We sell home therapy equipment online, and customers recovering from a stroke ask for something that works the hand between clinic visits. We want a powered rehabilitation glove for the right hand, with a control unit that stands on the table.

1. Fits size XL: hands 200 to 220 mm long and about 100 mm across the knuckles. A helper must be able to put it on a limp hand.
2. Opens all five digits to straight and closes them to a fist: at least 160° summed over each finger's joints and 100° over the thumb's. A full stroke takes 3 s.
3. Gives 0.12 N m net at every driven joint, both ways. It is for limp or mildly tight hands, not strongly spastic ones. A fingertip must carry 0.1 kg.
4. The user can rest any digit while the others train, without tools.
5. On stop or loss of power, every digit lets go by itself.
6. The worn part weighs at most 200 g and the whole set 750 g. The wearer must still feel objects.
7. The unit, with the glove disconnected, stays within 160 x 130 x 65 mm. The hand can work 1 m away from it.
8. Four 20-minute sessions a day: 1.5 h of running on a charge, refilled overnight from a 5 V, 2 A USB-C supply.
9. It travels by parcel and must survive a 0.8 m drop in its carton. A worn or damaged moving part must be replaceable without scrapping the glove.
10. 20,000 sets a year. This is a middle-priced product, so cost counts, but a return costs us more than a better part.
11. The maker cuts, sews and bonds soft goods, works sheet and bar, moulds plastics and rubber by the common routes, and assembles electronics. Its suppliers cover motors, valves, cells, tube and fasteners.

# The design

**What the hand asks for**

I divide the travel as a hand does: 70°, 85° and 45° for the knuckle, middle and end joints of three fingers, 65°, 75° and 40° for the little finger, and 50° and 60° for the thumb. That is 14 driven joints. The hardest static case is 0.1 kg on the straight middle finger, about 0.12 m from its knuckle: 0.1 x 9.81 x 0.12 = 0.118 N m. The digit's own weight comes on top.

**Air on the back, not motors or cables**

Fourteen gearmotors of only 10 g each would take 140 g of the 200 g allowed on the hand, before any linkage. Cables with motors on the table are lighter, but a cable only pulls. Closing would need a second set in the palm, where the wearer should feel the object.

A bellows pushes under pressure and pulls under vacuum, so one on the back of each digit does both. The wearer's joints are the pivots and the bones take the thrust of opening, so the glove needs no bearings or hinges. In closing, the push tends to slide the pocket off the fingertip. The stretched backs and the pocket's grip must hold it, which has to be worked out and tried on a hand. The bellows' axis runs 14 mm above the fabric, about 25 mm above the joint centres.

The folds are 18 mm over the crests and 10.5 mm at the roots. Their mean diameter through the wall is 13.85 mm, which gives 150 mm². At +90 kPa that pushes 13.5 N, or 0.34 N m on the 25 mm lever. At -60 kPa it pulls 9 N, or 0.22 N m. The folds' stiffness and the stretched fabric take part of this. I estimate 0.15 N m left at the fist and 0.13 N m at straight, both still to be tested.

**Folds made in the resting curl**

A knuckle that works from 0° to 70° moves the axis by 1.22 x 25 = 30.5 mm, or 3.1 mm for each of ten folds. A bellows made straight would take all of that as stretch. I shape it in the curl of a resting hand, 54° for the middle knuckle, so a fold closes by 2.4 mm and opens by 0.7 mm.

The lengths are blow-moulded in soft PVC, with walls of 0.35 mm at the crests and 0.45 mm at the roots. One moulding per digit would save nine couplings, but the middle finger's cavity would curl through 138°. One length per joint turns through 57° at most, and fingers can share lengths: nine kinds make all fourteen. Moulded ABS couplings join the tails, and the last length has a closed tip. No group has more than five folds before the next clip, because a long free bellows buckles sideways under pressure.

**Holding the tube so that it can come out**

ABS clips hold the smooth necks from outside and carry no air. They open toward the thumb's side, square to the plane in which the tube bends, so its sideways thrust does not aim at the opening. A damaged digit tube snaps out and a new one snaps in.

The ends carry the axial force. At the rear, a 1.5 mm flange on the inlet nipple sits in a 1.8 mm slot in the rear block. At the tip, a knob hooks behind a wall in the tip holder.

The clips stand 22 mm above the fabric, in the way of a sewing machine. Each therefore has a separate shoe only 3.2 mm high, which is sewn on empty through eyes. The clip's foot is cemented in afterwards.

**Fabric that lengthens and fabric that holds**

The digit's back lies about 11 mm above the joint centres, so 200° of closing lengthens it by 3.49 x 11 = 38 mm. A firm fabric or a stiff strip there would stop the fist. The backs are stretch neoprene, one panel per joint, lapped and sewn. Only the last part of each digit has fabric underneath, split by a 4.5 mm slit at the end joint. The rest of the digit's underside is bare.

The hand wrap is a firmer loop-faced laminate, because it anchors the rear blocks. Its cuff is about 75 mm wide inside, too narrow for 100 mm knuckles. The little finger's side therefore opens for 51 mm from the cuff's edge, and a hook-faced flap closes it.

**One air line and five taps**

Resting a digit could be done with a solenoid valve per digit in the unit, but that takes five hoses across the table. Instead one 6 x 4 mm polyurethane hose feeds a welded ABS distributor on the back of the wrist. A quarter-turn hand valve on each branch joins its digit to the line or, at rest, to the room. A valve that only shut the branch would keep the digit's air in after a stop. Each valve has an acetal plug with a T-shaped bore in a nitrile liner, squeezed from 1.3 to 1.1 mm, which seals the ports and holds the lever where it is set. Silicone tubes of 5 x 3 mm run on to the digits. The thumb's tube leaves rearward and loops over the wrist. The glove has no wires.

**The table unit**

A bought three-cup diaphragm pump gives 5 L/min, +120 kPa and -65 kPa at dead head. Two three-way solenoid valves put its outlet or its inlet on the hose. A pressure sensor ends each stroke at +90 or -60 kPa at most, and a relief valve opens at 100 kPa. Joint angles are not measured.

A third valve is open unless powered and sits straight across the drive supply, so losing that supply vents the glove. The power key cuts the same supply without the microcontroller.

The pump takes 1.1 A, the working valve 0.2 A and the vent valve 0.1 A, so the load is 1.4 A x 6 V = 8.4 W. Two 18650 cells hold 3.7 x 4.4 = 16.3 Wh.

The case is two moulded ABS shells with 2.6 mm walls under a smoked acrylic touch face. The board stands on posts of the lower shell, so the lid carries no leads. The motor sits in a foam sleeve under a clamp, and ribs and foam pads hold the valves and battery against parcel shocks.

**Building and mending it**

The distributor is sewn to the wrap first, then the finger backs with their empty shoes, then the palm with the thumb's back, and last the flap and straps. Clips, blocks and holders are cemented in once the sewing is done. The leak-tested tubes snap in, and hand valves and feed tubes follow. A valve's liner also fits turned half round, which would shut the way to the room. Each valve is therefore set to rest before it is fitted, and must pass air from the digit's port to the room.

In the unit, the air circuit goes into the lower shell as one group, then clamp, battery, board and leads. The lid closes with four screws from below, and the feet cover them. For service the feet peel off. The hose leaves by a bayonet plug with an O-ring.

**Check against the brief**

1. Fit: the wrap is 103 mm wide inside just behind the knuckles. The length range and dressing a limp hand through the 51 mm opening are to be tested.
2. Travel: laid out for 200° on three fingers, 180° on the little finger and 110° on the thumb; reaching it on a hand is to be tested. The 3 s stroke is to be tested, and probably missed at full pressure: tubes and hose hold about 0.12 L, so the swing from -60 to +90 kPa takes 1.5 x 0.12 = 0.18 L of air, or 2.2 s at the pump's free flow. The lengthening folds and the falling flow add to that. The pump must deliver more, sized over the whole stroke with the change under 3; this costs mass and running time, see 6 and 8.
3. Torque: 0.13 N m or more by estimate, to be tested. The 0.1 kg load is missed: with the digit's own weight, the straight middle knuckle needs more than its 0.12 N m rating. The knuckles' folds must be wider at crest and root alike, because deeper folds would buckle sooner; by how much has to be worked out with the digit's weight.
4. Resting a digit: met, by hand valve.
5. Letting go: met. A digit on the line opens to the room through the vent valve, and a rested one through its own hand valve. No lever position shuts a digit in: the plug's and liner's ports still meet when turned 31 + 26 = 57° apart, and the lever is never more than 45° from one of its two settings.
6. Mass: met as drawn, 170 g on the hand and 682 g in all. The changes in this list may add 30 g and 68 g at most, so both must be weighed again. The digits' undersides are bare except at the ends, where 1.5 mm of neoprene covers the fingertips, so feeling objects there is to be tested.
7. Size: met as drawn, 137 x 115 x 57 mm with the air socket. The stronger pump may need a larger case, which can grow by 8 mm in height. Working 1 m away: met. The hose is about 1.5 m long, for 1 m of reach and a turn of about 0.25 m at each end; one of 1.1 m would reach 1 m only when nearly straight.
8. Running: to be tested. A full discharge at 90% conversion gives 16.3 x 0.9 / 8.4 = 1.7 h at full load, but the supply cuts off at 3.5 V, before the cells are empty. For 1.5 h the load may reach 16.3 x 0.9 / 1.5 = 9.8 W, only 1.4 W more than now, so the battery must grow with the pump. Charging at 0.67 A takes about 7 h, so it is an overnight job; a larger battery needs a higher current to stay one.
9. Drop: to be tested. Replacing a digit's tube: met, as it snaps out. The thumb's valve: met, as it pulls off its two tubes. The unit's pump and solenoid valves: met, as they come out with their leads once lid, board and clamp are unscrewed. A broken clip: not shown, because it is cemented into a sewn shoe; unpicking the shoe and sewing on a new one between its neighbours has to be tried. Replacing a finger's hand valve: missed, because it is bonded into the distributor. It must plug in on an O-ring and be held by a clip instead. The clip's place has to be worked out, because the lever set to run lies over the joint.
10. Cost: not costed. Parts, sewing time and the moulds' share still have to be priced at 20,000 sets a year.

The weak spots are in the bellows. Five folds may buckle sideways at 105 to 120 kPa by estimate, not far above the working 90, and the wider knuckle folds must be checked for it again. Wall thickness and fold life need a cycle test. The PVC's plasticiser must be one that does not attack ABS. The pump's vacuum margin is only 5 kPa, so a small leak will weaken opening first. The larger pump must therefore also draw deeper, by a margin worked out from the leakage allowed.

**A slow, weak stroke**

The model that follows still has the bonded finger valves, the small pump and battery and the narrow knuckle folds. All four changes hold up release, the wider folds first: the pump and battery are sized to fill them.

design.py (build123d, millimetres) builds the pieces and their assembly, and ends with product, the parts list, where each made piece names the folder of its shop programs. Its other words: bodies: what moves as one, the first standing still; joins: how the copies of a body hold; joints: a tree, each at 0 in the pose drawn; stops: copies that meet at the end of a range; cables: drawn only; order: each copy with the way it comes from, and how far; show: about six seconds of the product at work; stands: false if it is held, hung or bolted down; mounted: what a wall, door or bench holds; slings: cloth or cord fast to two bodies; yearly: how many are made in a year; spec: the ratings, loads, sizes and flows of such a product; drives: what moves each axis; tools: tool points with their payload. Part 1 of 3:

FILE: design.py
"""Pneumatic hand rehabilitation glove, right hand, size XL, with its table controller."""

import math
from functools import cache

from build123d import *


# ---------------------------------------------------------------- places
# The glove's frame: origin in the wrist, x toward the fingers, y toward the thumb, z out of the hand's back.
HAND = Pos(-24, 108, 147) * Rot(Z=-99) * Rot(Y=11) * Rot(X=20)
DESK = Pos(-49, 359, 0) * Rot(Z=8)  # the controller's frame: origin on the table under its middle

# ---------------------------------------------------------------- fabric
CLOTH = 1.5  # fabric-faced neoprene
CUFF_X, PALM_FRONT, BACK_FRONT = -25, 69, 81
MOUTH_X, MOUTH_Y, MOUTH_Z = 39, 24, -62  # the edges of the thumb's opening
WIDEST_Z, SEAM_Z = -3, -5
HAND_ROWS = [  # x, y from, y to, z from, z to, fullness (2 is an ellipse)
    (-32, -27, 50, -30, 28, 2.8),
    (-8, -28, 51, -30, 26.5, 2.8),
    (16, -32, 50, -27, 25, 3.0),
    (40, -43, 50, -22, 23, 3.8),
    (64, -53, 53, -18, 21, 5.0),
    (90, -53, 54, -15, 19, 5.2),
]
THUMB = Pos(22, 62, -28) * Rot(Z=12) * Rot(Y=28) * Rot(X=-25)  # on the fabric, behind the thumb's rear block; the thumb closes along the index's side
THENAR_ROWS = [  # the ball of the thumb under the fabric, in the thumb's frame: along it, y from, y to, z from, z to
    (-46, -25, -7, -12, -4), (-30, -32, 6, -23, -1), (-15, -38, 13, -29, 0), (0, -42, 15, -30, 0), (16, -43, 16.5, -28, 0), (30, -43, 16.5, -26, 0), (46, -43, 16, -25, 0)]
CREASE_R, WEB_RISE = 3, 0.6  # the web rises into the palm by this share of the thumb's height
BINDING_W, BINDING = 6, 1
WRIST_STRAP_X, WRIST_STRAP_Y, WRIST_STRAP_TILT = (-18, 14), 25, 45
STRAP_STITCH_Y, STRAP_STITCH = 12, (16, 9)  # the box stitch that holds its palm end
WEB_TAB_L, WEB_TAB_W, WEB_TAB_Z = 32, 16, 6
PALM_STRAP_X = (PALM_FRONT, 80)
TABS = [(-26, 14), (-10, 14), (10, 22)]  # y and width of the pull tabs
TAB_X, TAB_L, STITCH_DRAW = 28, 51, 0.3  # the stitches draw a tab into the strap
HOOK_L, HOOK_RIM, HOOK_T, HOOK_R = 24, 3, 1, 1.5
THREAD_D, STITCH_IN = 0.6, 1.5  # a row of stitches, and how far it lies from its edge
POCKET_ROWS = [(0, 21, 17.5), (20, 22.4, 20.5), (45, 22.4, 23.5), (160, 22.4, 23.5)]  # from the tip holder's end, width, height; 61 round inside at the end joint, 66 at the mouth
THUMB_ROWS = [(0, 24, 19), (20, 26.5, 23), (45, 26.5, 25), (160, 26.5, 25)]
FINGER_FULLNESS, THUMB_FULLNESS = 2.7, 2.2
TIP_ROUND = 8  # the pocket's round end, beyond the tip holder
CAP_START, CAP_RISE = 8, (14, 24)  # along a digit: its back starts under the wrap and rises out of it
LAP, LAP_RAMP, SLEEVE_BACK, POCKET_BACK = 3, 8, 2, 3  # a panel ramps down and laps under the next, which starts so far before its bellows or clip
CAP_SIDE, SLEEVE_SIDE, POCKET_SIDE = 10, 13, 8  # how far the back reaches down the digit's sides at each panel's ends
WELT, WELT_H = 0.3, 2  # the overlocked edge
SLIT_W, BAND_START = 4.5, 1  # the palm side is open at every joint
FLAP_X, FLAP_Y, FLAP_Z = (CUFF_X + BINDING_W, 26), 4, 8  # the little finger's side of the wrap is open as far as the flap goes

# ---------------------------------------------------------------- actuators
AXIS_H = 14  # bellows axis above the fabric
CREST_D, ROOT_D, CREST_R, ROOT_R = 18, 10.5, 0.7, 0.3  # the necks and tails are as wide as the roots
CREST_WALL, ROOT_WALL = 0.35, 0.45  # as blown; necks and tails are drawn at their least, the roots' wall, and may be 1.5
TAIL_L, TAIL_PLAY = 5, 0.2  # a tail is cemented into its socket by its moulded outside
COUPLING_D, COUPLING_BORE = 12.8, 8.6
KNOB_D, KNOB_L, KNOB_NECK, KNOB_R = 13.4, 3, 2.6, 1  # the closed tip, which hooks behind the tip holder's wall
NIPPLE_FLANGE, NIPPLE_T, FLANGE_SLOT = 14.6, 1.5, 1.8  # the flange lies in a slot of the rear block
NECK_THROAT, COUPLING_THROAT, CLIP_PLAY = 9, 11.6, 0.1  # soft necks and stiff couplings snap in from the thumb's side
HEAD_W, HEAD_R, LEG_T, LEG_W = 16, 6, 1.6, 9
BLOCK_W, BLOCK_R, WEB = 18, 3, 1.4
TIP_H, TIP_FRONT_R = 22.4, 20
TIP_WINDOW_X, TIP_WINDOW = 2, (2, 2.6)  # it leaves the tip holder a leg on either side
SOLE_W, SOLE_T, SOLE_R, SADDLE_R = 21.4, 1.2, 2, 21  # every anchor stands in a low shoe, which has wings for the stitches
SHOE_H, SHOE_WALL, SHOE_PLAY, BLOCK_HEEL = 3.2, 1.1, 0.05, 4
EYE_D, EYE_Y = 2.2, 8.1  # for a needle of 0.9
DRAFT = 1
LEAD_IN = 0.3
BARB_D, BARB_STEP, BARB_BORE, BARB_L = 3.7, 0.15, 1.9, 7  # for tube 5 x 3
TUBE_D, TUBE_BORE = 5, 3.2  # tube 5 x 3, its bore drawn a little stretched all along
HOSE_D, HOSE_BORE = 6, 4
HOSE_BARB_D, HOSE_BARB_BORE, HOSE_BARB_L = 4.5, 2.6, 9  # for hose 6 x 4

ANCHORS = {"Rear block": 12, "Long clip": 11, "Clip": 5, "Tip holder": 9}  # length on the fabric
SHOES = {"Rear block": "Block shoe", "Long clip": "Long shoe", "Clip": "Clip shoe", "Tip holder": "Long shoe"}
TIP_HEEL = ANCHORS["Long clip"] - ANCHORS["Tip holder"]
# A group of folds has its length on the fabric, its bend on the resting hand and its number of folds. A clip holds the neck between two groups.
BELLOWS = {  # one length over each joint
    "Thumb root bellows": [(10, 6, 3), "Clip", (12, 13, 4), "Clip", (12, 10, 4)],
    "Thumb bellows": [(15, 17, 5), "Clip", (15, 18, 5)],
    "Index bellows": [(14, 19, 5), "Clip", (15, 20, 5)],
    "Knuckle bellows": [(16, 27, 5), "Clip", (16, 27, 5)],
    "Finger bellows": [(11, 8, 4), "Clip", (12, 19, 4), "Clip", (12, 22, 4)],
    "Middle bellows": [(11, 8, 4), "Clip", (15, 23, 5), "Clip", (15, 26, 5)],
    "Little bellows": [(15, 22, 5), "Clip", (15, 26, 5)],
    "Tip bellows": [(9, 10, 3), "Clip", (11, 17, 4)],
    "Little tip bellows": [(15, 26, 5)],
}
DIGITS = {
    "thumb": ("Thumb root bellows", "Thumb bellows"),
    "index": ("Index bellows", "Finger bellows", "Tip bellows"),
    "middle": ("Knuckle bellows", "Middle bellows", "Tip bellows"),
    "ring": ("Knuckle bellows", "Finger bellows", "Tip bellows"),
    "little": ("Knuckle bellows", "Little bellows", "Little tip bellows"),
}
CLOSED = {lengths[-1] for lengths in DIGITS.values()}
CHAINS = {d: ("Rear block", *[link for name in lengths[:-1] for link in (name, "Long clip")], lengths[-1], "Tip holder") for d, lengths in DIGITS.items()}
BLOCK_WALL_X = ANCHORS["Rear block"] - TAIL_L + CLIP_PLAY  # the nipple's flange bears here, behind the block's front wall
NIPPLE_X = BLOCK_WALL_X - CLIP_PLAY - NIPPLE_T  # the root of its barb
LANES = {"index": (73, 39, 3, -4.5), "middle": (74, 12, -2, -2), "ring": (71, -12, -4, -2), "little": (65, -36, -6, -0.5)}  # the rear block's x and y, spread and roll
FLEXION = {"thumb": (50, 60), "index": (70, 85, 45), "middle": (70, 85, 45), "ring": (70, 85, 45), "little": (65, 75, 40)}  # from straight

# ---------------------------------------------------------------- distributor and hand valves
DIST_X, DIST_Y, DIST_ROLL = -9.5, 1, 2  # its rear seam on the wrist
DIST_L, DIST_W, DIST_H, DIST_R, DIST_WALL = 26, 64, 14, 4.5, 2
DIST_LIP, DIST_RIB_GAP = 2, 8
RIDGE_H, RIDGE_W = 0.35, 0.6  # the lid's energy director, drawn before it melts
RUNNER_Y, RUNNER_W, RUNNER_T, RUNNER_OUT, RUNNER_EYES = 16, 8, 1.4, 7, 3.4  # two runners, sewn to the wrap through eyes at both ends
OUTLET_PITCH, THUMB_OUTLET_Y, INLET_Y = 16, 24, -24
OUTLETS = [OUTLET_PITCH * (1.5 - k) for k in range(4)]
SPIGOT_D, SEAT_L, SEAT_PLAY, STUB_D, STUB_L = 5, 4.5, 0.2, 8, 2.5  # solvent-bonded
BARREL_D, BARREL_Z, COLLAR_X, NECK_D = 10.4, (-4, 5.5), 6, 6
PLUG_D, PLUG_BORE, JOURNAL_D = 5, 2.2, 5.4
LINER_D, LINER_BORE, LINER_L, LINER_PORT, POCKET_D = 7.3, 4.7, 5.4, 2.6, 7.2  # the liner is squeezed from 1.3 to 1.1
LINER_KEY = (1.2, 8.2)
LEVER_L, LEVER_W, LEVER_H, DISC_T, END_PLAY = 15, 2.2, 4.5, 1.3, 0.25
LUG_H, LUG_ARC = 1.8, 45  # runs in a quarter-turn notch
PIN_D, PIN_L, PIN_TIGHT, CAP_D, CAP_T = 2.4, 2.4, 0.08, 9, 1.2
LINER_PLAY, CROWN_D, CROWN_BORE, CROWN_GAP = 0.1, 7, 5.1, 1.8  # the cap's crown carries the liner, and its gaps give the rubber room

# ---------------------------------------------------------------- controller
CASE_L, CASE_W, CASE_H, CASE_R = 135, 115, 57, 42
WALL, CASE_DRAFT, FOOT_H, SPLIT_Z = 2.6, 1.5, 3, 23
FLOOR_Z = FOOT_H + WALL
BOTTOM_R, TOP_R = 8, 4.5
LIP_W, LIP_H, PLAY = 1.3, 2, 0.2
FACE_L, FACE_W, FACE_R, FACE_T, FACE_PLAY = 123, 103, 36, 1.5, 0.3
FACE_Z = CASE_H - FACE_T
CEILING_Z = FACE_Z - WALL
RIB = 1.4
SCREW_L, PILOT_D, CLEAR_D, SCREW_HEAD_ROOM, BOSS_D, SEAT_T = 9.5, 2.3, 3.3, 6.2, 6.2, 2.2  # for TAPPING 2.9 x 9.5
CASE_SCREWS = [(x, y) for x in (-41, 41) for y in (-40, 40)]
VENT_L, VENT_W, VENT_PITCH, VENT_AT = 16, 2, 5, (-2, -17)
BOARD_Z, BOARD_T, BOARD_HOLE_D = 44.5, 1.6, 3.2
BOARD_X, BOARD_Y, BOARD_TONGUE, BOARD_R, BOARD_CORNER = 38, (-42, 24), (-64, 16), 2, 7
BOARD_SCREWS = [(-47, 3.4), (-31, 19.5), (33.5, -18.5), (-10, -38)]  # on posts of the lower shell, so that the lid carries no lead
POST_D, POST_WELL, BOSS_WELL, WELL_END = 7.6, 4.8, 4, 1.5  # posts and bosses are cored from behind
KEYS = [(-30, -27), (-10, -27), (10, -27), (30, -27), (0, -12)]  # power, mode, minus, plus, start
KEY_D, KEY_WIRE, KEY_SEAT_H = 8, 0.4, 3.5
DISPLAY_AT, DISPLAY_SIZE = (0, 11), (52, 21)
LAMP_AT, LAMP_D = [(-24, -3.5), (-16, -3.5), (16, -3.5), (24, -3.5)], 3  # mode and charge lamps
USB_Z, USB_ROOM = BOARD_Z + BOARD_T + 1.6, (13, 7)  # for the overmould of a USB Type-C plug
LEADS = {  # ways, and place and heading of the JST PH socket's mouth on the board's edge
    "battery": (5, -46, BOARD_TONGUE[1], 90), "pump": (2, -46, -BOARD_TONGUE[1], -90),
    "pressure": (2, BOARD_X, 3, 0), "vacuum": (2, BOARD_X, -5, 0), "vent": (2, 4, BOARD_Y[0], -90)}
LEAD_PITCH, LEAD_D, HEADER_L, HEADER_H, LEAD_PLUG_OUT = 2, 1.2, 7.6, 4.8, 2
LINE_Y = 12  # fork, relief valve and air socket lie on one line in the split, with a solenoid valve over and under it
PUMP_Y, PUMP_X = -17, -16  # the face between motor and head
MOTOR_D, MOTOR_L, PUMP_D, PUMP_L, PORT_PITCH = 27.7, 38, 30, 28, 15  # 385-size motor
SLEEVE_BORE, SLEEVE_T, SLEEVE_L, SLEEVE_X, CRADLE_D = 27, 3, 24, -29, 32
CLAMP_W, CLAMP_T, CLAMP_EAR = 14, 1.8, 21.6
SOLENOID_X, SOLENOID_HEAD, SOLENOID_FRAME, STROKE = 29, (11, 11), (20, 13, PORT_PITCH), 1.2  # 0520-size
FRAME_OFFSET = (SOLENOID_HEAD[0] + SOLENOID_FRAME[0]) / 2
PUMP_TUBE_R, BRANCH_R = 10, 10
FORK_X, RELIEF_X = 0, -21
BRANCH_X, SENSOR_Y, TEE_Y, VENT_VALVE_Y = 20, -6.5, -12, -29  # the branch to the pressure sensor and the vent valve
SENSOR_LOOP = [(41, -3, 25), (60, -2, 24), (61, -21, 23), (46, -23, 23)]  # slack, beside the board
VENT_NOSE, VENT_FRAME = (3, 8), (18, 13, 15)
SENSOR_W, SENSOR_H, SENSOR_BARB, SENSOR_TUBE = 7, 3.5, (3.1, 6), (4.5, 2.7)
CELL_D, PACK_L, PACK_Y, PACK_Z = 18.8, 68, 36, 7  # two 18650 cells in their wrap
PAD, PAD_R, PAD_SQUEEZE, SADDLE_X = (12, 10, 5), 1, 1.6, 16
SOCKET_D, SOCKET_FLANGE, SOCKET_BORE, SOCKET_DEPTH, FLANGE_T = 11, 14, 7.6, 11, 1.4
PLUG_GRIP_D, PLUG_GRIP_L, PLUG_PLAY = 10, 6, 0.3
WING_L, WING_SPAN, PAWL_L, PAWL_T, DETENT_H, DETENT_R = 14, 19, 4.5, 1, 0.4, 1.5  # each wing ends in a pawl that clicks over a ridge on the socket's rim
THROAT_D, THROAT_L = 8.3, FLANGE_T + WALL + 4 * PLAY  # the ring passes the bayonet untouched
BAYONET_TURN, BAYONET_W, BAYONET_D, WINDOW_W = 40, 2.4, 10.4, 5.8  # the windows stop the lugs in line with their slots
RING_BORE, RING_CORD, RING_GROOVE_D, RING_GROOVE_W = 5, 1.5, 5.2, 2  # O-ring 5 x 1.5, squeezed 20%

MID, LOW, HIGH = Align.CENTER, Align.MIN, Align.MAX
STANDING, HANGING = (MID, MID, LOW), (MID, MID, HIGH)


# ================================================================ the digits' lines
def advance(length, bend):
    """The move along the back of a digit over one link, curling toward the palm."""
    if not bend:
        return Pos(length, 0, 0)
    radius = length / math.radians(bend)
    return Pos(0, 0, -radius) * Rot(Y=bend) * Pos(0, 0, radius)


def legs(name):
    """Length, bend and folds of each stretch of a link."""
    return [(ANCHORS[leg], 0, 0) if leg in ANCHORS else leg for leg in BELLOWS.get(name, [name])]


def station(chain, s):
    """The frame on the fabric at s along a chain of links; it runs on straight past both ends."""
    place = Location()
    for length, bend, _ in (leg for name in chain for leg in legs(name)):
        if s <= 0:
            break
        part = min(s, length)
        place, s = place * advance(part, bend * part / length), s - part
    return place * Pos(s, 0, 0)


def run(chain):
    return sum(leg[0] for name in chain for leg in legs(name))


def stretches(chain):
    """Each stretch of a chain, with where it starts."""
    row = [leg for name in chain for leg in legs(name)]
    return [(sum(leg[0] for leg in row[:k]), *leg) for k, leg in enumerate(row)]


def anchors(chain):
    """Name and start of every block, clip and holder along a chain."""
    row = [leg for name in chain for leg in BELLOWS.get(name, [name])]
    return [(leg, s) for leg, (s, *_) in zip(row, stretches(chain)) if leg in ANCHORS]


def blown(chain):
    """Name and start of every length of bellows."""
    return [(name, run(chain[:k])) for k, name in enumerate(chain) if name in BELLOWS]


def on_bones(chain):
    """The starts of the anchors that stand on a bone, between the joints."""
    return [s for name, s in anchors(chain) if name != "Clip"]


def knuckles(chain):
    """Where each of the wearer's joints lies, under the middle of its bend, and that bend."""
    marks = on_bones(chain)
    spans = [[(s + length / 2, bend) for s, length, bend, _ in stretches(chain) if start < s < end] for start, end in zip(marks, marks[1:])]
    bends = [sum(bend for _, bend in span) for span in spans]
    return [(sum(s * bend for s, bend in span) / total, total) for span, total in zip(spans, bends)]


def between(rows, x):
    for a, b in zip(rows, rows[1:]):
        if x <= b[0] or b is rows[-1]:
            return [u + (v - u) * (x - a[0]) / (b[0] - a[0]) for u, v in zip(a[1:], b[1:])]


def ease(x, start, end):
    t = min(max((x - start) / (end - start), 0), 1)
    return t * t * (3 - 2 * t)


def spot(place, x=0, y=0, z=0):
    return (place * Pos(x, y, z)).position


def heading(place, x=1, y=0, z=0):
    return spot(place, x, y, z) - place.position


def across(place):
    return Plane(place * Plane.YZ.location)


def oval(y0, y1, z0, z1, fullness=2, widest=None, lean=0, grow=0):
    """A full oval; fullness 2 is an ellipse, 4 nearly a rounded box. It starts underneath, where it may lean toward -y."""
    widest = (z0 + z1) / 2 if widest is None else widest
    points = []
    for k in range(20):
        c, s = math.sin(math.tau * k / 20), -math.cos(math.tau * k / 20)
        r = (abs(c) ** fullness + abs(s) ** fullness) ** (-1 / fullness)
        points.append(Vector((y0 + y1) / 2 + (r * c / 2 + lean * min(s, 0) ** 3) * (y1 - y0), widest + r * s * (z1 - widest if s > 0 else widest - z0)))
    points = [point + (points[(k + 1) % 20] - points[k - 1]).normalized().rotate(Axis.Z, -90) * grow for k, point in enumerate(points)]
    return Face(Wire([Edge.make_spline(points, periodic=True, parameters=list(range(21)))]))


def lofted(sections, ruled=False):
    with BuildPart() as body:
        loft([across(place) * outline for place, outline in sections], ruled=ruled)
    return body.part


def trimmed(outside, last, x=(-200, 200), y=(-200, 200), z=(-200, 200)):
    """A panel of fabric as it lies on its last, cut to its edges."""
    with BuildPart() as panel:
        with Locations((x[0], y[0], z[0])):
            Box(x[1] - x[0], y[1] - y[0], z[1] - z[0], align=LOW)
        add(outside, mode=Mode.INTERSECT)
        add(last, mode=Mode.SUBTRACT)
    return panel.part


# ================================================================ the hand wrap
@cache
def palm(grow):
    return lofted([(Pos(x, 0, 0), oval(y0 - grow, y1 + grow, z0 - grow, z1 + grow, n, WIDEST_Z)) for x, y0, y1, z0, z1, n in HAND_ROWS])


def thenar(grow):
    return lofted([(THUMB * station(CHAINS["thumb"], s) * Pos(0, 0, -CLOTH) * Rot(X=-90),
                    oval(-z1, -z0, y0, y1, widest=min(y1 - (z1 - z0) / 2, 0), lean=WEB_RISE, grow=CLOTH + grow))
                   for s, y0, y1, z0, z1 in THENAR_ROWS])


@cache
def hand(grow):
    """The hand with the ball of the thumb, grown from the wrap's outer face."""
    with BuildPart() as body:
        add(palm(grow))
        add(thenar(grow))
        fillet(body.edges(Select.NEW), CREASE_R - grow)
    return body.part


def on_wrap(x, y, side=1, turn=0, roll=None):
    """A frame that lies on the back of the wrap (side 1) or on its palm (-1)."""
    point, normal = max(palm(0).find_intersection_points(Axis((x, y, 0), (0, 0, 1))), key=lambda hit: side * hit[0].Z)
    ahead = Vector(1, 0, 0).rotate(Axis.Z, turn)
    ahead -= Vector(0, 0, ahead.dot(normal) / normal.Z)
    if roll is not None:
        normal = ahead.cross(Vector(0, 1, 0).rotate(Axis.Z, turn)).rotate(Axis((0, 0, 0), ahead), roll)
    return Plane(point, x_dir=ahead, z_dir=normal).location


ROOTS = {"thumb": THUMB} | {d: on_wrap(x, y, 1, spread, roll) * Pos(-ANCHORS["Rear block"] / 2, 0, STITCH_DRAW) for d, (x, y, spread, roll) in LANES.items()}


def make_wrap_back():
    return trimmed(palm(0), palm(-CLOTH), x=(CUFF_X, BACK_FRONT), z=(SEAM_Z, 100))


def make_wrap_palm():
    return trimmed(hand(0), hand(-CLOTH), x=(CUFF_X, MOUTH_X), z=(MOUTH_Z, SEAM_Z))


def make_wrap_front():
    """The palm beside the thumb's opening; it is a panel of its own"""
    return trimmed(palm(0), palm(-CLOTH), x=(MOUTH_X, PALM_FRONT), y=(-100, MOUTH_Y), z=(-100, SEAM_Z))


def make_back_binding():
    return trimmed(palm(BINDING), palm(0), x=(CUFF_X, CUFF_X + BINDING_W), z=(SEAM_Z, 100))


def make_palm_binding():
    return trimmed(palm(BINDING), palm(0), x=(CUFF_X, CUFF_X + BINDING_W), z=(-100, SEAM_Z))


def make_wrist_flap():
    """Hook-faced; sewn to the back, it closes on the palm. Its end is cut square"""
    return trimmed(palm(CLOTH), palm(0), x=FLAP_X, y=(-100, FLAP_Y), z=(-100, FLAP_Z))


def make_flap_binding():
    return trimmed(palm(CLOTH + BINDING), palm(CLOTH), x=FLAP_X, y=(FLAP_Y - BINDING_W, FLAP_Y), z=(-100, SEAM_Z))


def make_wrist_strap():
    return trimmed(hand(CLOTH).rotate(Axis.X, WRIST_STRAP_TILT), hand(0).rotate(Axis.X, WRIST_STRAP_TILT), x=WRIST_STRAP_X, y=(WRIST_STRAP_Y, 100))


def make_palm_strap():
    return trimmed(palm(0), palm(-CLOTH), x=PALM_STRAP_X, z=(-100, SEAM_Z))


def pull_tab(width, length=TAB_L):
    with BuildPart() as tab:
        with BuildSketch():
            Rectangle(length, width, align=(LOW, MID))
            fillet(vertices().group_by(Axis.X)[0], width / 2 - 0.5)
        extrude(amount=CLOTH)
    return tab.part


def make_pull_tab():
    return pull_tab(TABS[0][1])


def make_wide_pull_tab():
    return pull_tab(TABS[2][1])


def make_web_tab():
    """Hook-faced and sewn to the wrist strap's edge, it holds on beside the thumb's web."""
    return pull_tab(WEB_TAB_W, WEB_TAB_L)


def hook_patch(width):
    with BuildPart() as patch:
        with BuildSketch():
            RectangleRounded(HOOK_L, width - 2 * HOOK_RIM, HOOK_R, align=(LOW, MID))
        extrude(amount=HOOK_T)
    return patch.part


def make_hook_patch():
    return hook_patch(TABS[0][1])


def make_wide_hook_patch():
    return hook_patch(TABS[2][1])


def stitch_box(length, width):
    with BuildSketch() as outline:
        RectangleRounded(length, width, HOOK_R)
        offset(amount=-THREAD_D, mode=Mode.SUBTRACT)
    return outline.sketch


def box_stitch(width):
    with BuildPart() as thread:
        extrude(stitch_box(HOOK_L - 1, width - 2 * HOOK_RIM - 1), amount=THREAD_D / 2, both=True)
    return thread.part


def make_tab_stitch():
    return box_stitch(TABS[0][1])


def make_wide_tab_stitch():
    return box_stitch(TABS[2][1])


def stitched(level, **edges):
    """The thread's layer, half sunk in the fabric that lies so far over the wrap."""
    return trimmed(palm(level + THREAD_D / 2), palm(level - THREAD_D / 2), **edges)


def make_strap_stitch():
    with BuildPart() as thread:
        extrude(Pos(sum(WRIST_STRAP_X) / 2, STRAP_STITCH_Y) * stitch_box(*STRAP_STITCH), amount=-100)
        add(stitched(CLOTH, x=WRIST_STRAP_X, y=(FLAP_Y, 100), z=(-100, SEAM_Z)), mode=Mode.INTERSECT)
    return thread.part


def make_cuff_stitch():
    x = CUFF_X + BINDING_W - STITCH_IN
    return stitched(BINDING, x=(x - THREAD_D, x))


def make_flap_stitch():
    y = FLAP_Y - BINDING_W + STITCH_IN
    return stitched(CLOTH + BINDING, x=FLAP_X, y=(y, y + THREAD_D), z=(-100, SEAM_Z))


def make_thumb_stitch():
    """Along the thumb's opening, where the thumb's back is sewn in."""
    x = MOUTH_X - STITCH_IN
    return trimmed(hand(THREAD_D / 2), hand(-THREAD_D / 2), x=(x, x + THREAD_D), y=(MOUTH_Y, 100), z=(MOUTH_Z, SEAM_Z)).solids().sort_by(Axis.Y)[-1]


# ================================================================ finger backs and pockets
# The back of a digit is stretch neoprene with nothing stiff along it, so it lengthens over the bent joints as skin does.
# It is sewn from one open panel a joint, each lapped into the next
def digit_size(digit, s):
    return between(THUMB_ROWS if digit == "thumb" else POCKET_ROWS, max(run(CHAINS[digit]) - s, 0))


def digit_section(digit, s, grow, sunk=0, size=1):
    w, h = digit_size(digit, s)
    w, h, middle = (w / 2 + grow) * size, (h / 2 + grow) * size, -h / 2 - sunk
    return oval(-w, w, middle - h, middle + h, THUMB_FULLNESS if digit == "thumb" else FINGER_FULLNESS)


def stations(start, end, step=4):
    count = round((end - start) / step)
    return [start + (end - start) * k / count for k in range(count + 1)]


def panel_span(digit, joint):
    """Where along the digit the panel over one joint starts, and where the next one does."""
    chain = CHAINS[digit]
    _, *clips, last_clip, _ = on_bones(chain)
    marks = [CAP_START, *[s + ANCHORS["Long clip"] - SLEEVE_BACK for s in clips], last_clip - POCKET_BACK, run(chain)]
    return marks[joint:joint + 2]


def panel_line(digit, joint, s):
    """The frame on a panel at s; a pocket's mouth runs straight back from its clip."""
    chain = CHAINS[digit]
    at = max(s, on_bones(chain)[-2]) if joint == len(knuckles(chain)) - 1 else s
    return station(chain, at) * Pos(s - at, 0, 0)


def panel_frame(digit, joint):
    """A panel is built along its chord."""
    start, end = (panel_line(digit, joint, s).position for s in panel_span(digit, joint))
    return Plane(start, x_dir=end - start, z_dir=(end - start).cross(Vector(0, 1, 0))).location


def on_panel(digit, joint, s):
    return panel_frame(digit, joint).inverse() * panel_line(digit, joint, s)


@cache
def digit_last(digit, joint, grow):
    """The digit under one panel, grown from the fabric's outer face."""
    start, end = panel_span(digit, joint)
    if end < run(CHAINS[digit]):
        sections = [(s, digit_section(digit, s, grow - CLOTH * ease(s, end - LAP_RAMP, end), CLOTH * (1 - ease(s, *CAP_RISE))))
                    for s in stations(start - 10, end + 16)]
    else:
        dome = [(end - 2 + (TIP_ROUND + grow) * math.sin(turn), math.cos(turn)) for turn in map(math.radians, (22, 42, 60, 76))]
        sections = [(s, digit_section(digit, s, grow)) for s in stations(start - 10, end - 2)] + [(s, digit_section(digit, s, grow, size=size)) for s, size in dome]
    return lofted([(on_panel(digit, joint, s), outline) for s, outline in sections])


def back_panel(digit, joint, side):
    """It covers the back and sides of a digit, and its edge is overlocked."""
    end = panel_span(digit, joint)[1]
    front = on_panel(digit, joint, end + LAP).position.X if end < run(CHAINS[digit]) else 100
    with BuildPart() as panel:
        add(trimmed(digit_last(digit, joint, 0), digit_last(digit, joint, -CLOTH), x=(0, front), z=(-side, 50)))
        add(trimmed(digit_last(digit, joint, WELT), digit_last(digit, joint, -CLOTH / 2), x=(0, front), z=(-side, WELT_H - side)))
    return panel.part


def palm_panel(digit, joint, beyond):
    """The pocket's palm side, before or beyond the slit at the end joint."""
    s = knuckles(CHAINS[digit])[joint][0]
    slit = spot(on_panel(digit, joint, s), z=-digit_size(digit, s)[1] / 2).X
    edges = (slit + SLIT_W / 2, 100) if beyond else (BAND_START, slit - SLIT_W / 2)
    return trimmed(digit_last(digit, joint, 0), digit_last(digit, joint, -CLOTH), x=edges, z=(-50, -POCKET_SIDE))


def make_index_knuckle_cap():
    return back_panel("index", 0, CAP_SIDE)


def make_knuckle_cap():
    return back_panel("middle", 0, CAP_SIDE)


def make_thumb_sleeve():
    return back_panel("thumb", 0, SLEEVE_SIDE)


def make_finger_sleeve():
    return back_panel("ring", 1, SLEEVE_SIDE)


def make_middle_finger_sleeve():
    return back_panel("middle", 1, SLEEVE_SIDE)


def make_little_finger_sleeve():
    return back_panel("little", 1, SLEEVE_SIDE)


def make_thumb_pocket():
    return back_panel("thumb", 1, POCKET_SIDE)


def make_finger_pocket():
    return back_panel("middle", 2, POCKET_SIDE)


def make_little_finger_pocket():
    return back_panel("little", 2, POCKET_SIDE)


def make_little_finger_pad():
    return palm_panel("little", 2, beyond=True)


def make_little_finger_band():
    return palm_panel("little", 2, beyond=False)


def make_thumb_band():
    return palm_panel("thumb", 1, beyond=False)


def make_thumb_pad():
    return palm_panel("thumb", 1, beyond=True)


def make_finger_pad():
    return palm_panel("middle", 2, beyond=True)


def make_finger_band():
    return palm_panel("middle", 2, beyond=False)


# ================================================================ bellows and their anchors
# A digit's bellows is one sealed tube that the anchors hold from outside, so a leaking one snaps out for a new one.
# It is blown in one length a joint, in the curl of the resting hand; these are cemented into stiff couplings from outside, and leak-tested
def length_frame(name):
    """A length is built along its chord."""
    start, end = (spot(station((name,), s), z=AXIS_H) for s in (0, run((name,))))
    return Plane(start, x_dir=end - start, z_dir=(end - start).cross(Vector(0, 1, 0))).location


def on_length(name, s):
    """The frame on a length's axis, with y toward the fabric."""
    return length_frame(name).inverse() * station((name,), s) * Pos(0, 0, AXIS_H) * Rot(X=-90)


def fold_arcs(pitch, inside):
    """Half sections of the rounds of a group's folds: its first root, a crest, a root and its last root."""
    depth = (CREST_D - ROOT_D) / 2 - CREST_R - ROOT_R
    flank = math.atan2(depth, pitch / 2) + math.asin((CREST_R + ROOT_R) / math.hypot(depth, pitch / 2))
    inward, up = Vector(math.sin(flank), -math.cos(flank)), Vector(0, 1)
    root, crest = up * (ROOT_D / 2 - ROOT_WALL * inside), up * (CREST_D / 2 - CREST_WALL * inside)
    foot, head = root + (up + inward) * (ROOT_R + ROOT_WALL * inside), crest - (up + inward) * (CREST_R - CREST_WALL * inside)
    far_foot, far_head = Vector(-foot.X, foot.Y), Vector(-head.X, head.Y)
    first = Edge.make_tangent_arc(root, (1, 0), foot)
    middle = first @ 0.5
    return (first, Edge.make_three_point_arc(head, crest, far_head), Edge.make_three_point_arc(far_foot, root, foot),
            Edge.make_three_point_arc(far_foot, (-middle.X, middle.Y), root))


def bellows_body(name, inside=False, past=0):
    """The outside of a length, or the room inside it; its open ends run on by past."""
    end, wall = run((name,)), ROOT_WALL * inside
    rounds = []
    for s, length, bend, folds in stretches((name,))[::2]:
        first, crest, root, last = fold_arcs((length + AXIS_H * math.radians(bend)) / folds, inside)
        rounds += [(on_length(name, s + k * length / (2 * folds)), arc) for k, arc in enumerate([first, *[crest, root] * (folds - 1), crest, last])]
    tail = KNOB_NECK + KNOB_L / 2 if name in CLOSED else TAIL_L + past
    marks = [(on_length(name, 0), Vector(-TAIL_L - past, ROOT_D / 2 - wall)), *[(place, arc @ t) for place, arc in rounds for t in (0, 1)],
             (on_length(name, end), Vector(tail, ROOT_D / 2 - wall))]
    rims = [place * Edge.make_circle(point.Y, Plane.YZ.offset(point.X)) for place, point in marks]
    flanks = [Face.make_surface_from_curves(a, b) for a, b in zip(rims[2:-2:2], rims[3:-2:2])]
    tails = [Face.extrude(a, b.arc_center - a.arc_center) for a, b in (rims[:2], rims[-2:])]
    skin = [place * Face.revolve(arc, 360, Axis.X) for place, arc in rounds] + flanks + tails + [Face(Wire([rim])) for rim in (rims[0], rims[-1])]
    with BuildPart() as body:
        add(Solid(Shell(skin)))
        if name in CLOSED:
            with BuildSketch(Plane(on_length(name, end + KNOB_NECK + KNOB_L / 2))):
                Rectangle(KNOB_L - 2 * wall, KNOB_D / 2 - wall, align=(MID, LOW))
                fillet(vertices().group_by(Axis.Y)[-1], KNOB_R - wall)
            revolve(axis=on_length(name, end).x_axis)
    return body.part


def bellows(name):
    with BuildPart() as body:
        add(bellows_body(name))
        add(bellows_body(name, inside=True, past=1), mode=Mode.SUBTRACT)
    return body.part


def make_thumb_root_bellows():
    return bellows("Thumb root bellows")


def make_thumb_bellows():
    return bellows("Thumb bellows")


def make_index_bellows():
    return bellows("Index bellows")


def make_middle_bellows():
    return bellows("Middle bellows")


def make_knuckle_bellows():
    return bellows("Knuckle bellows")


def make_little_bellows():
    return bellows("Little bellows")


def make_finger_bellows():
    return bellows("Finger bellows")


def make_tip_bellows():
    return bellows("Tip bellows")


def make_little_tip_bellows():
    return bellows("Little tip bellows")


def turned(*points):
    """A solid turned about x from its half section (x, radius)."""
    with BuildPart() as body:
        with BuildSketch():
            Polygon(*points, align=None)
        revolve(axis=Axis.X)
    return body.part


def slope(length, degrees=DRAFT):
    return length * math.tan(math.radians(degrees))


def bore(d, depth):
    """A cored hole from a face at x = 0 toward +x."""
    return turned((-1, 0), (-1, d / 2), (0, d / 2), (depth, d / 2 - slope(depth, 0.6)), (depth, 0))


def barb(d=BARB_D, length=BARB_L):
    """A hose tail from x = 0 toward +x."""
    neck = length * 0.5
    return turned((0, 0), (0, d / 2 + BARB_STEP), (1, d / 2), (neck, d / 2), (neck + BARB_STEP, d / 2 + BARB_STEP), (length, d / 2 - BARB_STEP / 3), (length, 0))


def tail_socket():
    """The room for a tail, from its floor at x = 0 to its flared mouth."""
    r, depth = (ROOT_D + TAIL_PLAY) / 2, TAIL_L - CLIP_PLAY
    return turned((0, 0), (0, r - slope(depth, 0.6)), (depth - LEAD_IN, r), (depth, r + LEAD_IN), (depth, 0))


def make_inlet_nipple():
    """The first tail is cemented into its cup, and its flange takes the push of the pressure and the pull of the vacuum."""
    r, end = COUPLING_D / 2, NIPPLE_T + TAIL_L - CLIP_PLAY
    with BuildPart() as nipple:
        add(turned((0, 0), (0, NIPPLE_FLANGE / 2), (NIPPLE_T, NIPPLE_FLANGE / 2), (NIPPLE_T, r + slope(TAIL_L, 0.6)), (end, r), (end, 0)))
        with Locations(Rot(Z=180)):
            add(barb())
        with Locations((NIPPLE_T, 0, 0)):
            add(tail_socket(), mode=Mode.SUBTRACT)
        with Locations(Pos(NIPPLE_T, 0, 0) * Rot(Z=180)):
            add(bore(BARB_BORE + 0.2, NIPPLE_T + BARB_L + 1), mode=Mode.SUBTRACT)
    return nipple.part


def make_coupling():
    """Two sockets back to back. It lies in a long clip, and keeps both tails round under vacuum."""
    r, half = COUPLING_D / 2, ANCHORS["Long clip"] / 2
    with BuildPart() as coupling:
        add(turned((0, COUPLING_BORE / 2), (0, r + slope(TAIL_L, 0.6)), (half - CLIP_PLAY, r), (half - CLIP_PLAY, COUPLING_BORE / 2)))
        with Locations((half - TAIL_L, 0, 0)):
            add(tail_socket(), mode=Mode.SUBTRACT)
        mirror(about=Plane.YZ)
    return coupling.part


def shoe_eyes(anchor):
    """The holes in a shoe's wings; each takes a bar tack over the wing's edge."""
    length, heel = ANCHORS[anchor], BLOCK_HEEL * (anchor == "Rear block")
    return [(x, side * EYE_Y) for x in ([length / 2] if anchor == "Clip" else [SOLE_R - heel, length - SOLE_R]) for side in (-1, 1)]


def shoe(anchor):
    """It is sewn on empty, as a flat button is, so nothing stands in the needle bar's way; the anchor's foot is then cemented into its pocket.

    Its sole is a saddle on a digit, and a plate with a heel on the back of the hand.
    """
    flat, middle = anchor == "Rear block", ANCHORS[anchor] / 2
    length, width, heel = ANCHORS[anchor] + 2 * (SHOE_PLAY - CLIP_PLAY), LEG_W + 2 * SHOE_PLAY, BLOCK_HEEL * flat
    with BuildPart() as body:
        with BuildSketch(Plane.YZ):
            with Locations((0, SOLE_T / 4)):
                Trapezoid(width + 2 * SHOE_WALL + 0.2, SHOE_H - SOLE_T / 4, 90 - 2 * DRAFT, align=(MID, LOW))
            if flat:
                Rectangle(SOLE_W, SOLE_T, align=(MID, LOW))
            else:
                with Locations((0, -SADDLE_R)):
                    Circle(SADDLE_R + SOLE_T)
                    Circle(SADDLE_R, mode=Mode.SUBTRACT)
                Rectangle(SOLE_W, SADDLE_R, mode=Mode.INTERSECT)
        extrude(amount=2 * length, both=True)
        with BuildSketch():
            with Locations((middle - heel / 2, 0)):
                RectangleRounded(length + 2 * SHOE_WALL + heel, SOLE_W, SOLE_R)
            with Locations(*shoe_eyes(anchor)):
                Circle(EYE_D / 2, mode=Mode.SUBTRACT)
        extrude(amount=2 * SHOE_H, both=True, mode=Mode.INTERSECT)
        with Locations((middle, 0, SOLE_T)):
            Box(length, width, SHOE_H, align=STANDING, mode=Mode.SUBTRACT)
        chamfer(faces().sort_by(Axis.Z)[-1].inner_wires().edges(), LEAD_IN)
    return body.part


def make_block_shoe():
    return shoe("Rear block")


def make_long_shoe():
    return shoe("Long clip")


def make_clip_shoe():
    return shoe("Clip")


def seat_outline(bore_d, throat):
    """The seat of a neck, and its flared way in from the side."""
    lip = math.sqrt(bore_d ** 2 - throat ** 2) / 2 + 0.5
    with BuildSketch() as outline:
        with Locations((0, AXIS_H)):
            Circle(bore_d / 2)
            Polygon((0, -throat / 2), (lip, -throat / 2), (lip + 7, -throat / 2 - 1), (lip + 7, throat / 2 + 1), (lip, throat / 2), (0, throat / 2), align=None)
    return outline.sketch


def anchor_outline(width, radius, seat, throat):
    """A head that is open at one side, on a hollow foot."""
    with BuildSketch() as outline:
        with Locations((0, SOLE_T)):
            Rectangle(LEG_W, AXIS_H / 2, align=(MID, LOW))
        with Locations((0, AXIS_H)):
            RectangleRounded(width, width, radius)
        with Locations((0, SOLE_T + WEB)):
            RectangleRounded(LEG_W - 2 * LEG_T, AXIS_H - width / 2 - SOLE_T - WEB, 0.5, align=(MID, LOW), mode=Mode.SUBTRACT)
        add(seat_outline(seat + 2 * CLIP_PLAY, throat), mode=Mode.SUBTRACT)
    return outline.sketch


def drafted(outline, x, length):
    """An outline across x, drawn out by length (either way) with draft."""
    way = Vector(math.copysign(1, length), 0, 0)
    with BuildPart() as body:
        extrude(Plane.YZ.offset(x) * outline.face(), amount=abs(length), dir=way)
        draft(faces() - faces().filter_by(Axis.X), Plane((x, 0, 0), z_dir=way), DRAFT)
    return body.part


def clip(name, seat, throat):
    length = ANCHORS[name]
    with BuildPart() as body:
        add(drafted(anchor_outline(HEAD_W, HEAD_R, seat, throat), length / 2, CLIP_PLAY - length / 2))
        mirror(about=Plane.YZ.offset(length / 2))
    return body.part


def make_long_clip():
    return clip("Long clip", COUPLING_D, COUPLING_THROAT)


def make_clip():
    return clip("Clip", ROOT_D, NECK_THROAT)


def flange_slot(reach=BLOCK_W):
    """The way of the nipple's flange into the rear block."""
    depth = BLOCK_W / 2 - WEB
    with BuildPart() as slot:
        with BuildSketch(Plane.XZ.offset(depth)):
            with Locations((BLOCK_WALL_X, AXIS_H)):
                Rectangle(FLANGE_SLOT, NIPPLE_FLANGE + 2 * PLAY, align=(HIGH, MID))
        extrude(amount=depth + reach, dir=(0, 1, 0), taper=-0.6)
        fillet(faces().sort_by(Axis.Y)[0].edges().filter_by(Axis.X), BLOCK_R - 1)
    return slot.part


def make_rear_block():
    """A wall that holds the nipple's cup, a shoulder behind its flange, and a hood over its barb."""
    outline = anchor_outline(BLOCK_W, BLOCK_R, COUPLING_D, COUPLING_THROAT)
    with BuildSketch() as hood:
        add(outline)
        with Locations((WEB - BLOCK_W / 2, AXIS_H)):
            RectangleRounded(2 * BLOCK_W, NIPPLE_FLANGE + 2 * PLAY, BLOCK_R - 1, align=(LOW, MID), mode=Mode.SUBTRACT)
    with BuildPart() as block:
        add(drafted(outline, BLOCK_WALL_X, TAIL_L - 2 * CLIP_PLAY))
        add(drafted(hood.sketch, BLOCK_WALL_X, CLIP_PLAY - BLOCK_WALL_X))
        add(drafted(outline, BLOCK_WALL_X, -FLANGE_SLOT - WEB))
        add(flange_slot(), mode=Mode.SUBTRACT)
    return block.part


def knob_slot(reach=HEAD_W):
    """The knob's way into the tip holder, and a window that cores out the foot under it."""
    far_side = Plane.XZ.offset(HEAD_W / 2 + 1)
    with BuildPart() as slot:
        for corner, size in (((KNOB_NECK - CLIP_PLAY, AXIS_H - KNOB_D / 2 - CLIP_PLAY), (KNOB_L + 2 * CLIP_PLAY, KNOB_D + 2 * CLIP_PLAY)),
                             ((TIP_WINDOW_X, SOLE_T + LEG_T), TIP_WINDOW)):
            with BuildSketch(far_side):
                with Locations(corner):
                    Rectangle(*size, align=LOW)
            extrude(amount=HEAD_W / 2 + 1 + reach, dir=(0, 1, 0), taper=-0.6)
    return slot.part


def tip_seat():
    with BuildPart() as seat:
        extrude(Plane.YZ * seat_outline(ROOT_D + 2 * CLIP_PLAY, NECK_THROAT), amount=KNOB_NECK, dir=(1, 0, 0))
    return seat.part


def make_tip_holder():
    length = ANCHORS["Tip holder"]
    with BuildSketch() as foot:
        with Locations((0, SOLE_T)):
            Rectangle(LEG_W, SHOE_H - SOLE_T, align=(MID, LOW))
    with BuildSketch() as outline:
        with Locations((0, SHOE_H + 2 * PLAY)):
            Rectangle(HEAD_W, TIP_H - SHOE_H - 2 * PLAY, align=(MID, LOW))
        fillet(vertices().group_by(Axis.Y)[-1], BLOCK_R)
        with Locations((0, SOLE_T)):
            Rectangle(LEG_W, AXIS_H / 2, align=(MID, LOW))
    with BuildPart() as holder:
        add(drafted(outline.sketch, CLIP_PLAY, length + 1))
        with Locations((length - TIP_FRONT_R, 0, AXIS_H)):
            Cylinder(TIP_FRONT_R, 2 * HEAD_W, rotation=(90, 0, 0), mode=Mode.INTERSECT)
        add(drafted(foot.sketch, CLIP_PLAY, length - 2 * CLIP_PLAY))
        add(drafted(foot.sketch, CLIP_PLAY, -TIP_HEEL))
        add(knob_slot(), mode=Mode.SUBTRACT)
        add(tip_seat(), mode=Mode.SUBTRACT)
    return holder.part


# ================================================================ distributor and hand valves
# Their frames lie on the air passages' level, the distributor's in its seam.
# A quarter turn of a hand valve rests its digit; the valves are small and black
def dist_outline(inset=0):
    with BuildSketch() as outline:
        RectangleRounded(DIST_W - 2 * inset, DIST_H - 2 * inset, DIST_R - inset)
    return outline.sketch


def valve_seat():
    """The socket for a valve's spigot, from a face at x = 0 toward +x."""
    r = (SPIGOT_D + SEAT_PLAY) / 2
    return turned((-1, 0), (-1, r + 0.2), (0, r + 0.2), (0.2, r), (SEAT_L + 1, r), (SEAT_L + 1, 0))


RUNNER_Z = -DIST_H / 2 - CLIP_PLAY - RUNNER_T
RUNNER_X = (-DIST_WALL - RUNNER_OUT, DIST_L + RUNNER_OUT)
DIST_EYES = [(x, side * RUNNER_Y + y) for x in (RUNNER_X[0] + 3, RUNNER_X[1] - 3) for side in (-1, 1) for y in (-RUNNER_EYES / 2, RUNNER_EYES / 2)]


def runner(thickness, length):
    with BuildSketch() as outline:
        with Locations((0, RUNNER_Z)):
            Rectangle(RUNNER_W, thickness, align=(MID, LOW))
    return drafted(outline.sketch, 0, length)


def make_distributor():
    front = DIST_L - DIST_WALL
    with BuildPart() as body:
        add(drafted(dist_outline(), 0, DIST_L))
        fillet(faces().sort_by(Axis.X)[-1].edges(), 1.5)
        add(drafted(dist_outline(DIST_WALL), 0, front), mode=Mode.SUBTRACT)
        with BuildSketch(Plane.XY.offset(-DIST_H / 2 + 1)):  # webs tie roof to floor
            with Locations(*[(0, y - OUTLET_PITCH / 2) for y in OUTLETS[:-1]]):
                Polygon((DIST_RIB_GAP, -0.5), (front + 1, -0.8), (front + 1, 0.8), (DIST_RIB_GAP, 0.5), align=None)
        extrude(amount=DIST_H - 2)
        with Locations((0, -RUNNER_Y, 0), (0, RUNNER_Y, 0)):
            add(runner(RUNNER_T, RUNNER_X[0]))
            add(runner(RUNNER_T + slope(2 * RUNNER_X[1]), RUNNER_X[1]))
        with Locations(*[(x, y, RUNNER_Z) for x, y in DIST_EYES]):
            Cylinder(EYE_D / 2, 2 * RUNNER_T, align=STANDING, mode=Mode.SUBTRACT)
        with Locations(*[(DIST_L, y, 0) for y in OUTLETS]):
            add(turned((0, 0), (0, STUB_D / 2 + slope(STUB_L)), (STUB_L, STUB_D / 2), (STUB_L, 0)))
        with Locations(*[Pos(DIST_L + STUB_L, y, 0) * Rot(Z=180) for y in OUTLETS]):
            add(valve_seat(), mode=Mode.SUBTRACT)
    return body.part


def weld_ridge():
    with BuildPart() as ridge:
        for side, mode in ((-1, Mode.ADD), (1, Mode.SUBTRACT)):
            loft([Plane.YZ.offset(x) * dist_outline((DIST_WALL + side * width) / 2).face() for x, width in ((0, RIDGE_W), (RIDGE_H, RIDGE_W / 3))], mode=mode)
    return ridge.part

def make_distributor_lid():
    with BuildPart() as lid:
        add(drafted(dist_outline(), 0, -DIST_WALL))
        add(drafted(dist_outline(DIST_WALL + 0.15), 0, DIST_LIP))
        with BuildSketch(Plane.YZ):
            add(dist_outline(DIST_WALL + 1.3))
        extrude(amount=DIST_LIP, mode=Mode.SUBTRACT)
        add(weld_ridge())
        with Locations(Pos(-DIST_WALL, THUMB_OUTLET_Y, 0) * Rot(Z=180)):
            add(barb())
        with Locations(Pos(0, THUMB_OUTLET_Y, 0) * Rot(Z=180)):
            add(bore(BARB_BORE + 0.2, BARB_L + DIST_WALL + 1), mode=Mode.SUBTRACT)
        with Locations(Pos(-DIST_WALL, INLET_Y, 0) * Rot(Z=180)):
            add(barb(HOSE_BARB_D, HOSE_BARB_L))
        with Locations(Pos(0, INLET_Y, 0) * Rot(Z=180)):
            add(bore(HOSE_BARB_BORE + 0.2, HOSE_BARB_L + DIST_WALL + 1), mode=Mode.SUBTRACT)
    return lid.part


def sector(inner, outer, start, arc, z, height):
    with BuildPart() as body:
        with BuildSketch(Plane.XZ.rotated((0, 0, start))):
            with Locations((inner, z)):
                Rectangle(outer - inner, height, align=LOW)
        revolve(axis=Axis.Z, revolution_arc=arc)
    return body.part


def liner_pocket():
    bottom = BARREL_Z[0]
    depth = LINER_L / 2 + LINER_PLAY - bottom
    with BuildPart() as room:
        add(post(POCKET_D - slope(2 * bottom, 0.6), bottom, depth))
        add(rib(LINER_KEY[0] + PLAY, LINER_KEY[1] + PLAY, bottom, depth))
    return room.part


def valve_body(in_line):
    """The thumb's valve has a barb at each end; a finger's has a spigot for the distributor."""
    (bottom, top), r = BARREL_Z, SPIGOT_D / 2
    tail = COLLAR_X + (BARB_L if in_line else SEAT_L)
    with BuildPart() as body:
        add(post(BARREL_D, 0, top))
        add(post(BARREL_D, 0, bottom))
        Cylinder(NECK_D / 2, 2 * COLLAR_X, rotation=(0, 90, 0))
        with Locations((COLLAR_X, 0, 0)):
            add(barb())
        with Locations(Pos(-COLLAR_X, 0, 0) * Rot(Z=180)):
            add(barb() if in_line else turned((0, 0), (0, r), (SEAT_L - LEAD_IN, r), (SEAT_L, r - LEAD_IN), (SEAT_L, 0)))
        add(liner_pocket(), mode=Mode.SUBTRACT)
        with Locations((0, 0, top)):
            Cylinder(JOURNAL_D / 2, top, align=HANGING, mode=Mode.SUBTRACT)
            Cone(JOURNAL_D / 2, JOURNAL_D / 2 + LEAD_IN, LEAD_IN, align=HANGING, mode=Mode.SUBTRACT)
        with Locations((-tail, 0, 0)):
            add(bore(BARB_BORE, tail), mode=Mode.SUBTRACT)
        with Locations(Pos(COLLAR_X + BARB_L, 0, 0) * Rot(Z=180)):
            add(bore(BARB_BORE, COLLAR_X + BARB_L), mode=Mode.SUBTRACT)
        with Locations(Pos(0, BARREL_D / 2, 0) * Rot(Z=-90)):  # a digit at rest is open to the room here
            add(bore(LINER_PORT, BARREL_D / 2), mode=Mode.SUBTRACT)
        add(sector(1, BARREL_D / 2 + 0.2, 45 - LUG_ARC / 2, 90 + LUG_ARC, top - LUG_H, 2), mode=Mode.SUBTRACT)
    return body.part


def make_thumb_valve_body():
    return valve_body(in_line=True)


def make_valve_body():
    return valve_body(in_line=False)


def make_valve_liner():
    """It seals round all three ports, and its grip keeps the lever where it is set. The plug goes in with silicone grease."""
    with BuildPart() as liner:
        with BuildSketch():
            Circle(LINER_D / 2)
            Rectangle(*LINER_KEY)
            Circle(LINER_BORE / 2, mode=Mode.SUBTRACT)
        extrude(amount=LINER_L / 2, both=True)
        Cylinder(LINER_PORT / 2, 2 * LINER_D, rotation=(0, 90, 0), mode=Mode.SUBTRACT)
        Cylinder(LINER_PORT / 2, LINER_D, rotation=(-90, 0, 0), align=STANDING, mode=Mode.SUBTRACT)
    return liner.part


def make_valve_plug():
    bottom, top = BARREL_Z[0] - END_PLAY, BARREL_Z[1]
    with BuildPart() as plug:
        add(post(PLUG_D + slope(2 * top, 0.6), top, bottom - top))
        chamfer(edges().sort_by(Axis.Z)[0], LEAD_IN)
        with Locations((0, 0, top)):
            Cylinder(BARREL_D / 2, DISC_T, align=STANDING)
        with BuildSketch(Plane.XY.offset(top)):
            SlotOverall(LEVER_L, LEVER_W)
        extrude(amount=DISC_T + LEVER_H, taper=DRAFT)
        add(sector(1, BARREL_D / 2 - 0.1, 45 - LUG_ARC / 2, LUG_ARC, top - LUG_H + END_PLAY, LUG_H))
        Cylinder(PLUG_BORE / 2, BARREL_D, rotation=(0, 90, 0), mode=Mode.SUBTRACT)
        Cylinder(PLUG_BORE / 2, BARREL_D, rotation=(90, 0, 0), align=STANDING, mode=Mode.SUBTRACT)  # a quarter turn brings it to the digit's port
        with Locations((0, 0, bottom)):
            Cylinder(PIN_D / 2, PIN_L + 0.2, align=STANDING, mode=Mode.SUBTRACT)
    return plug.part


def make_valve_cap():
    """It lies on the anvil with its crown under the liner while the plug is pressed in, and keeps the liner there."""
    with BuildPart() as cap:
        Cylinder((PIN_D + PIN_TIGHT) / 2, PIN_L, align=STANDING)
        chamfer(edges().sort_by(Axis.Z)[-1], LEAD_IN)
        Cylinder(CAP_D / 2, CAP_T, align=HANGING)
        with BuildSketch():
            Circle(CROWN_D / 2)
            Circle(CROWN_BORE / 2, mode=Mode.SUBTRACT)
            with PolarLocations(0, 2, start_angle=45, angular_range=180):
                Rectangle(CAP_D, CROWN_GAP, mode=Mode.SUBTRACT)
        extrude(amount=END_PLAY - BARREL_Z[0] - LINER_L / 2 - LINER_PLAY)
    return cap.part


DISTRIBUTOR = on_wrap(DIST_X + DIST_L / 2, DIST_Y) * Rot(X=DIST_ROLL) * Pos(-DIST_L / 2, 0, -RUNNER_Z - STITCH_DRAW - slope(DIST_L / 2)) * Rot(Y=DRAFT)
LID = DISTRIBUTOR * Pos(-RIDGE_H, 0, 0)
VALVES = {"thumb": Pos(-8, 62, 4) * Rot(Z=6) * Rot(Y=28) * Rot(X=-70)}  # carried by its tubes
VALVES |= {d: DISTRIBUTOR * Pos(DIST_L + STUB_L + COLLAR_X, y, 0) for d, y in zip(LANES, OUTLETS)}


# ================================================================ tubes and hose
def hose(start, end, through=(), d=TUBE_D, hole=TUBE_BORE, seat=BARB_L, lead=None):
    """A tube from one barb's root to another's, rounded at each corner of its way; both frames point along their barbs."""
    lead = lead or (spot(end, seat) - spot(start, seat)).length * 0.28
    corners = [spot(start, seat + lead), *map(Vector, through), spot(end, seat + lead)]
    marks = [spot(start, seat), *[(a + b) / 2 for a, b in zip(corners, corners[1:])], spot(end, seat)]
    with BuildPart() as tube:
        with BuildLine() as way:
            here = start.position
            for before, corner, after in zip(marks, corners, marks[1:]):
                reach = min((before - corner).length, (after - corner).length) - 0.2
                into, out = (corner - before).normalized(), (after - corner).normalized()
                Line(here, corner - into * reach)
                here = corner + out * reach
                TangentArc(corner - into * reach, here, tangent=into)
            Line(here, end.position)
        with BuildSketch(across(start)):
            Circle(d / 2)
            Circle(hole / 2, mode=Mode.SUBTRACT)
        sweep(path=way.wire())
    return tube.part


THUMB_LOOP = [(-38, 43, 31)]  # in the glove's frame
HOSE_WAY = [(-70, 166, 150), (-116, 180, 60), (-143, 138, 22), (-158, 98, 12), (-171, -9, 12), (-224, -294, 11), (-232, -346, 4),
            (-280, -342, 3), (-274, -298, 3), (-228, -296, 3), (-171, 1, 3), (-157, 109, 3), (-171, 225, 3), (-170, 322, 5)]


def feed_tube(digit):
    return hose(VALVES[digit] * Pos(COLLAR_X, 0, 0), ROOTS[digit] * Pos(NIPPLE_X, 0, AXIS_H) * Rot(Z=180))


def make_thumb_tube():
    return feed_tube("thumb")


def make_index_tube():
    return feed_tube("index")


def make_middle_tube():
    return feed_tube("middle")


def make_ring_tube():
    return feed_tube("ring")


def make_little_tube():
    return feed_tube("little")


def make_thumb_loop():
    return hose(LID * Pos(-DIST_WALL, THUMB_OUTLET_Y, 0) * Rot(Z=180), VALVES["thumb"] * Pos(-COLLAR_X, 0, 0) * Rot(Z=180), THUMB_LOOP, lead=BARB_L + 1)


SOCKET = DESK * Pos(-CASE_L / 2, LINE_Y, SPLIT_Z)  # on the wall's outer face, x inward
PLUG = SOCKET * Pos(-FLANGE_T - PLAY, 0, 0)


def make_main_hose():
    inlet = HAND * LID * Pos(-DIST_WALL, INLET_Y, 0) * Rot(Z=180)
    return hose(inlet, PLUG * Pos(-PLUG_GRIP_L, 0, 0) * Rot(Z=180), HOSE_WAY, HOSE_D, HOSE_BORE, HOSE_BARB_L, lead=HOSE_BARB_L)
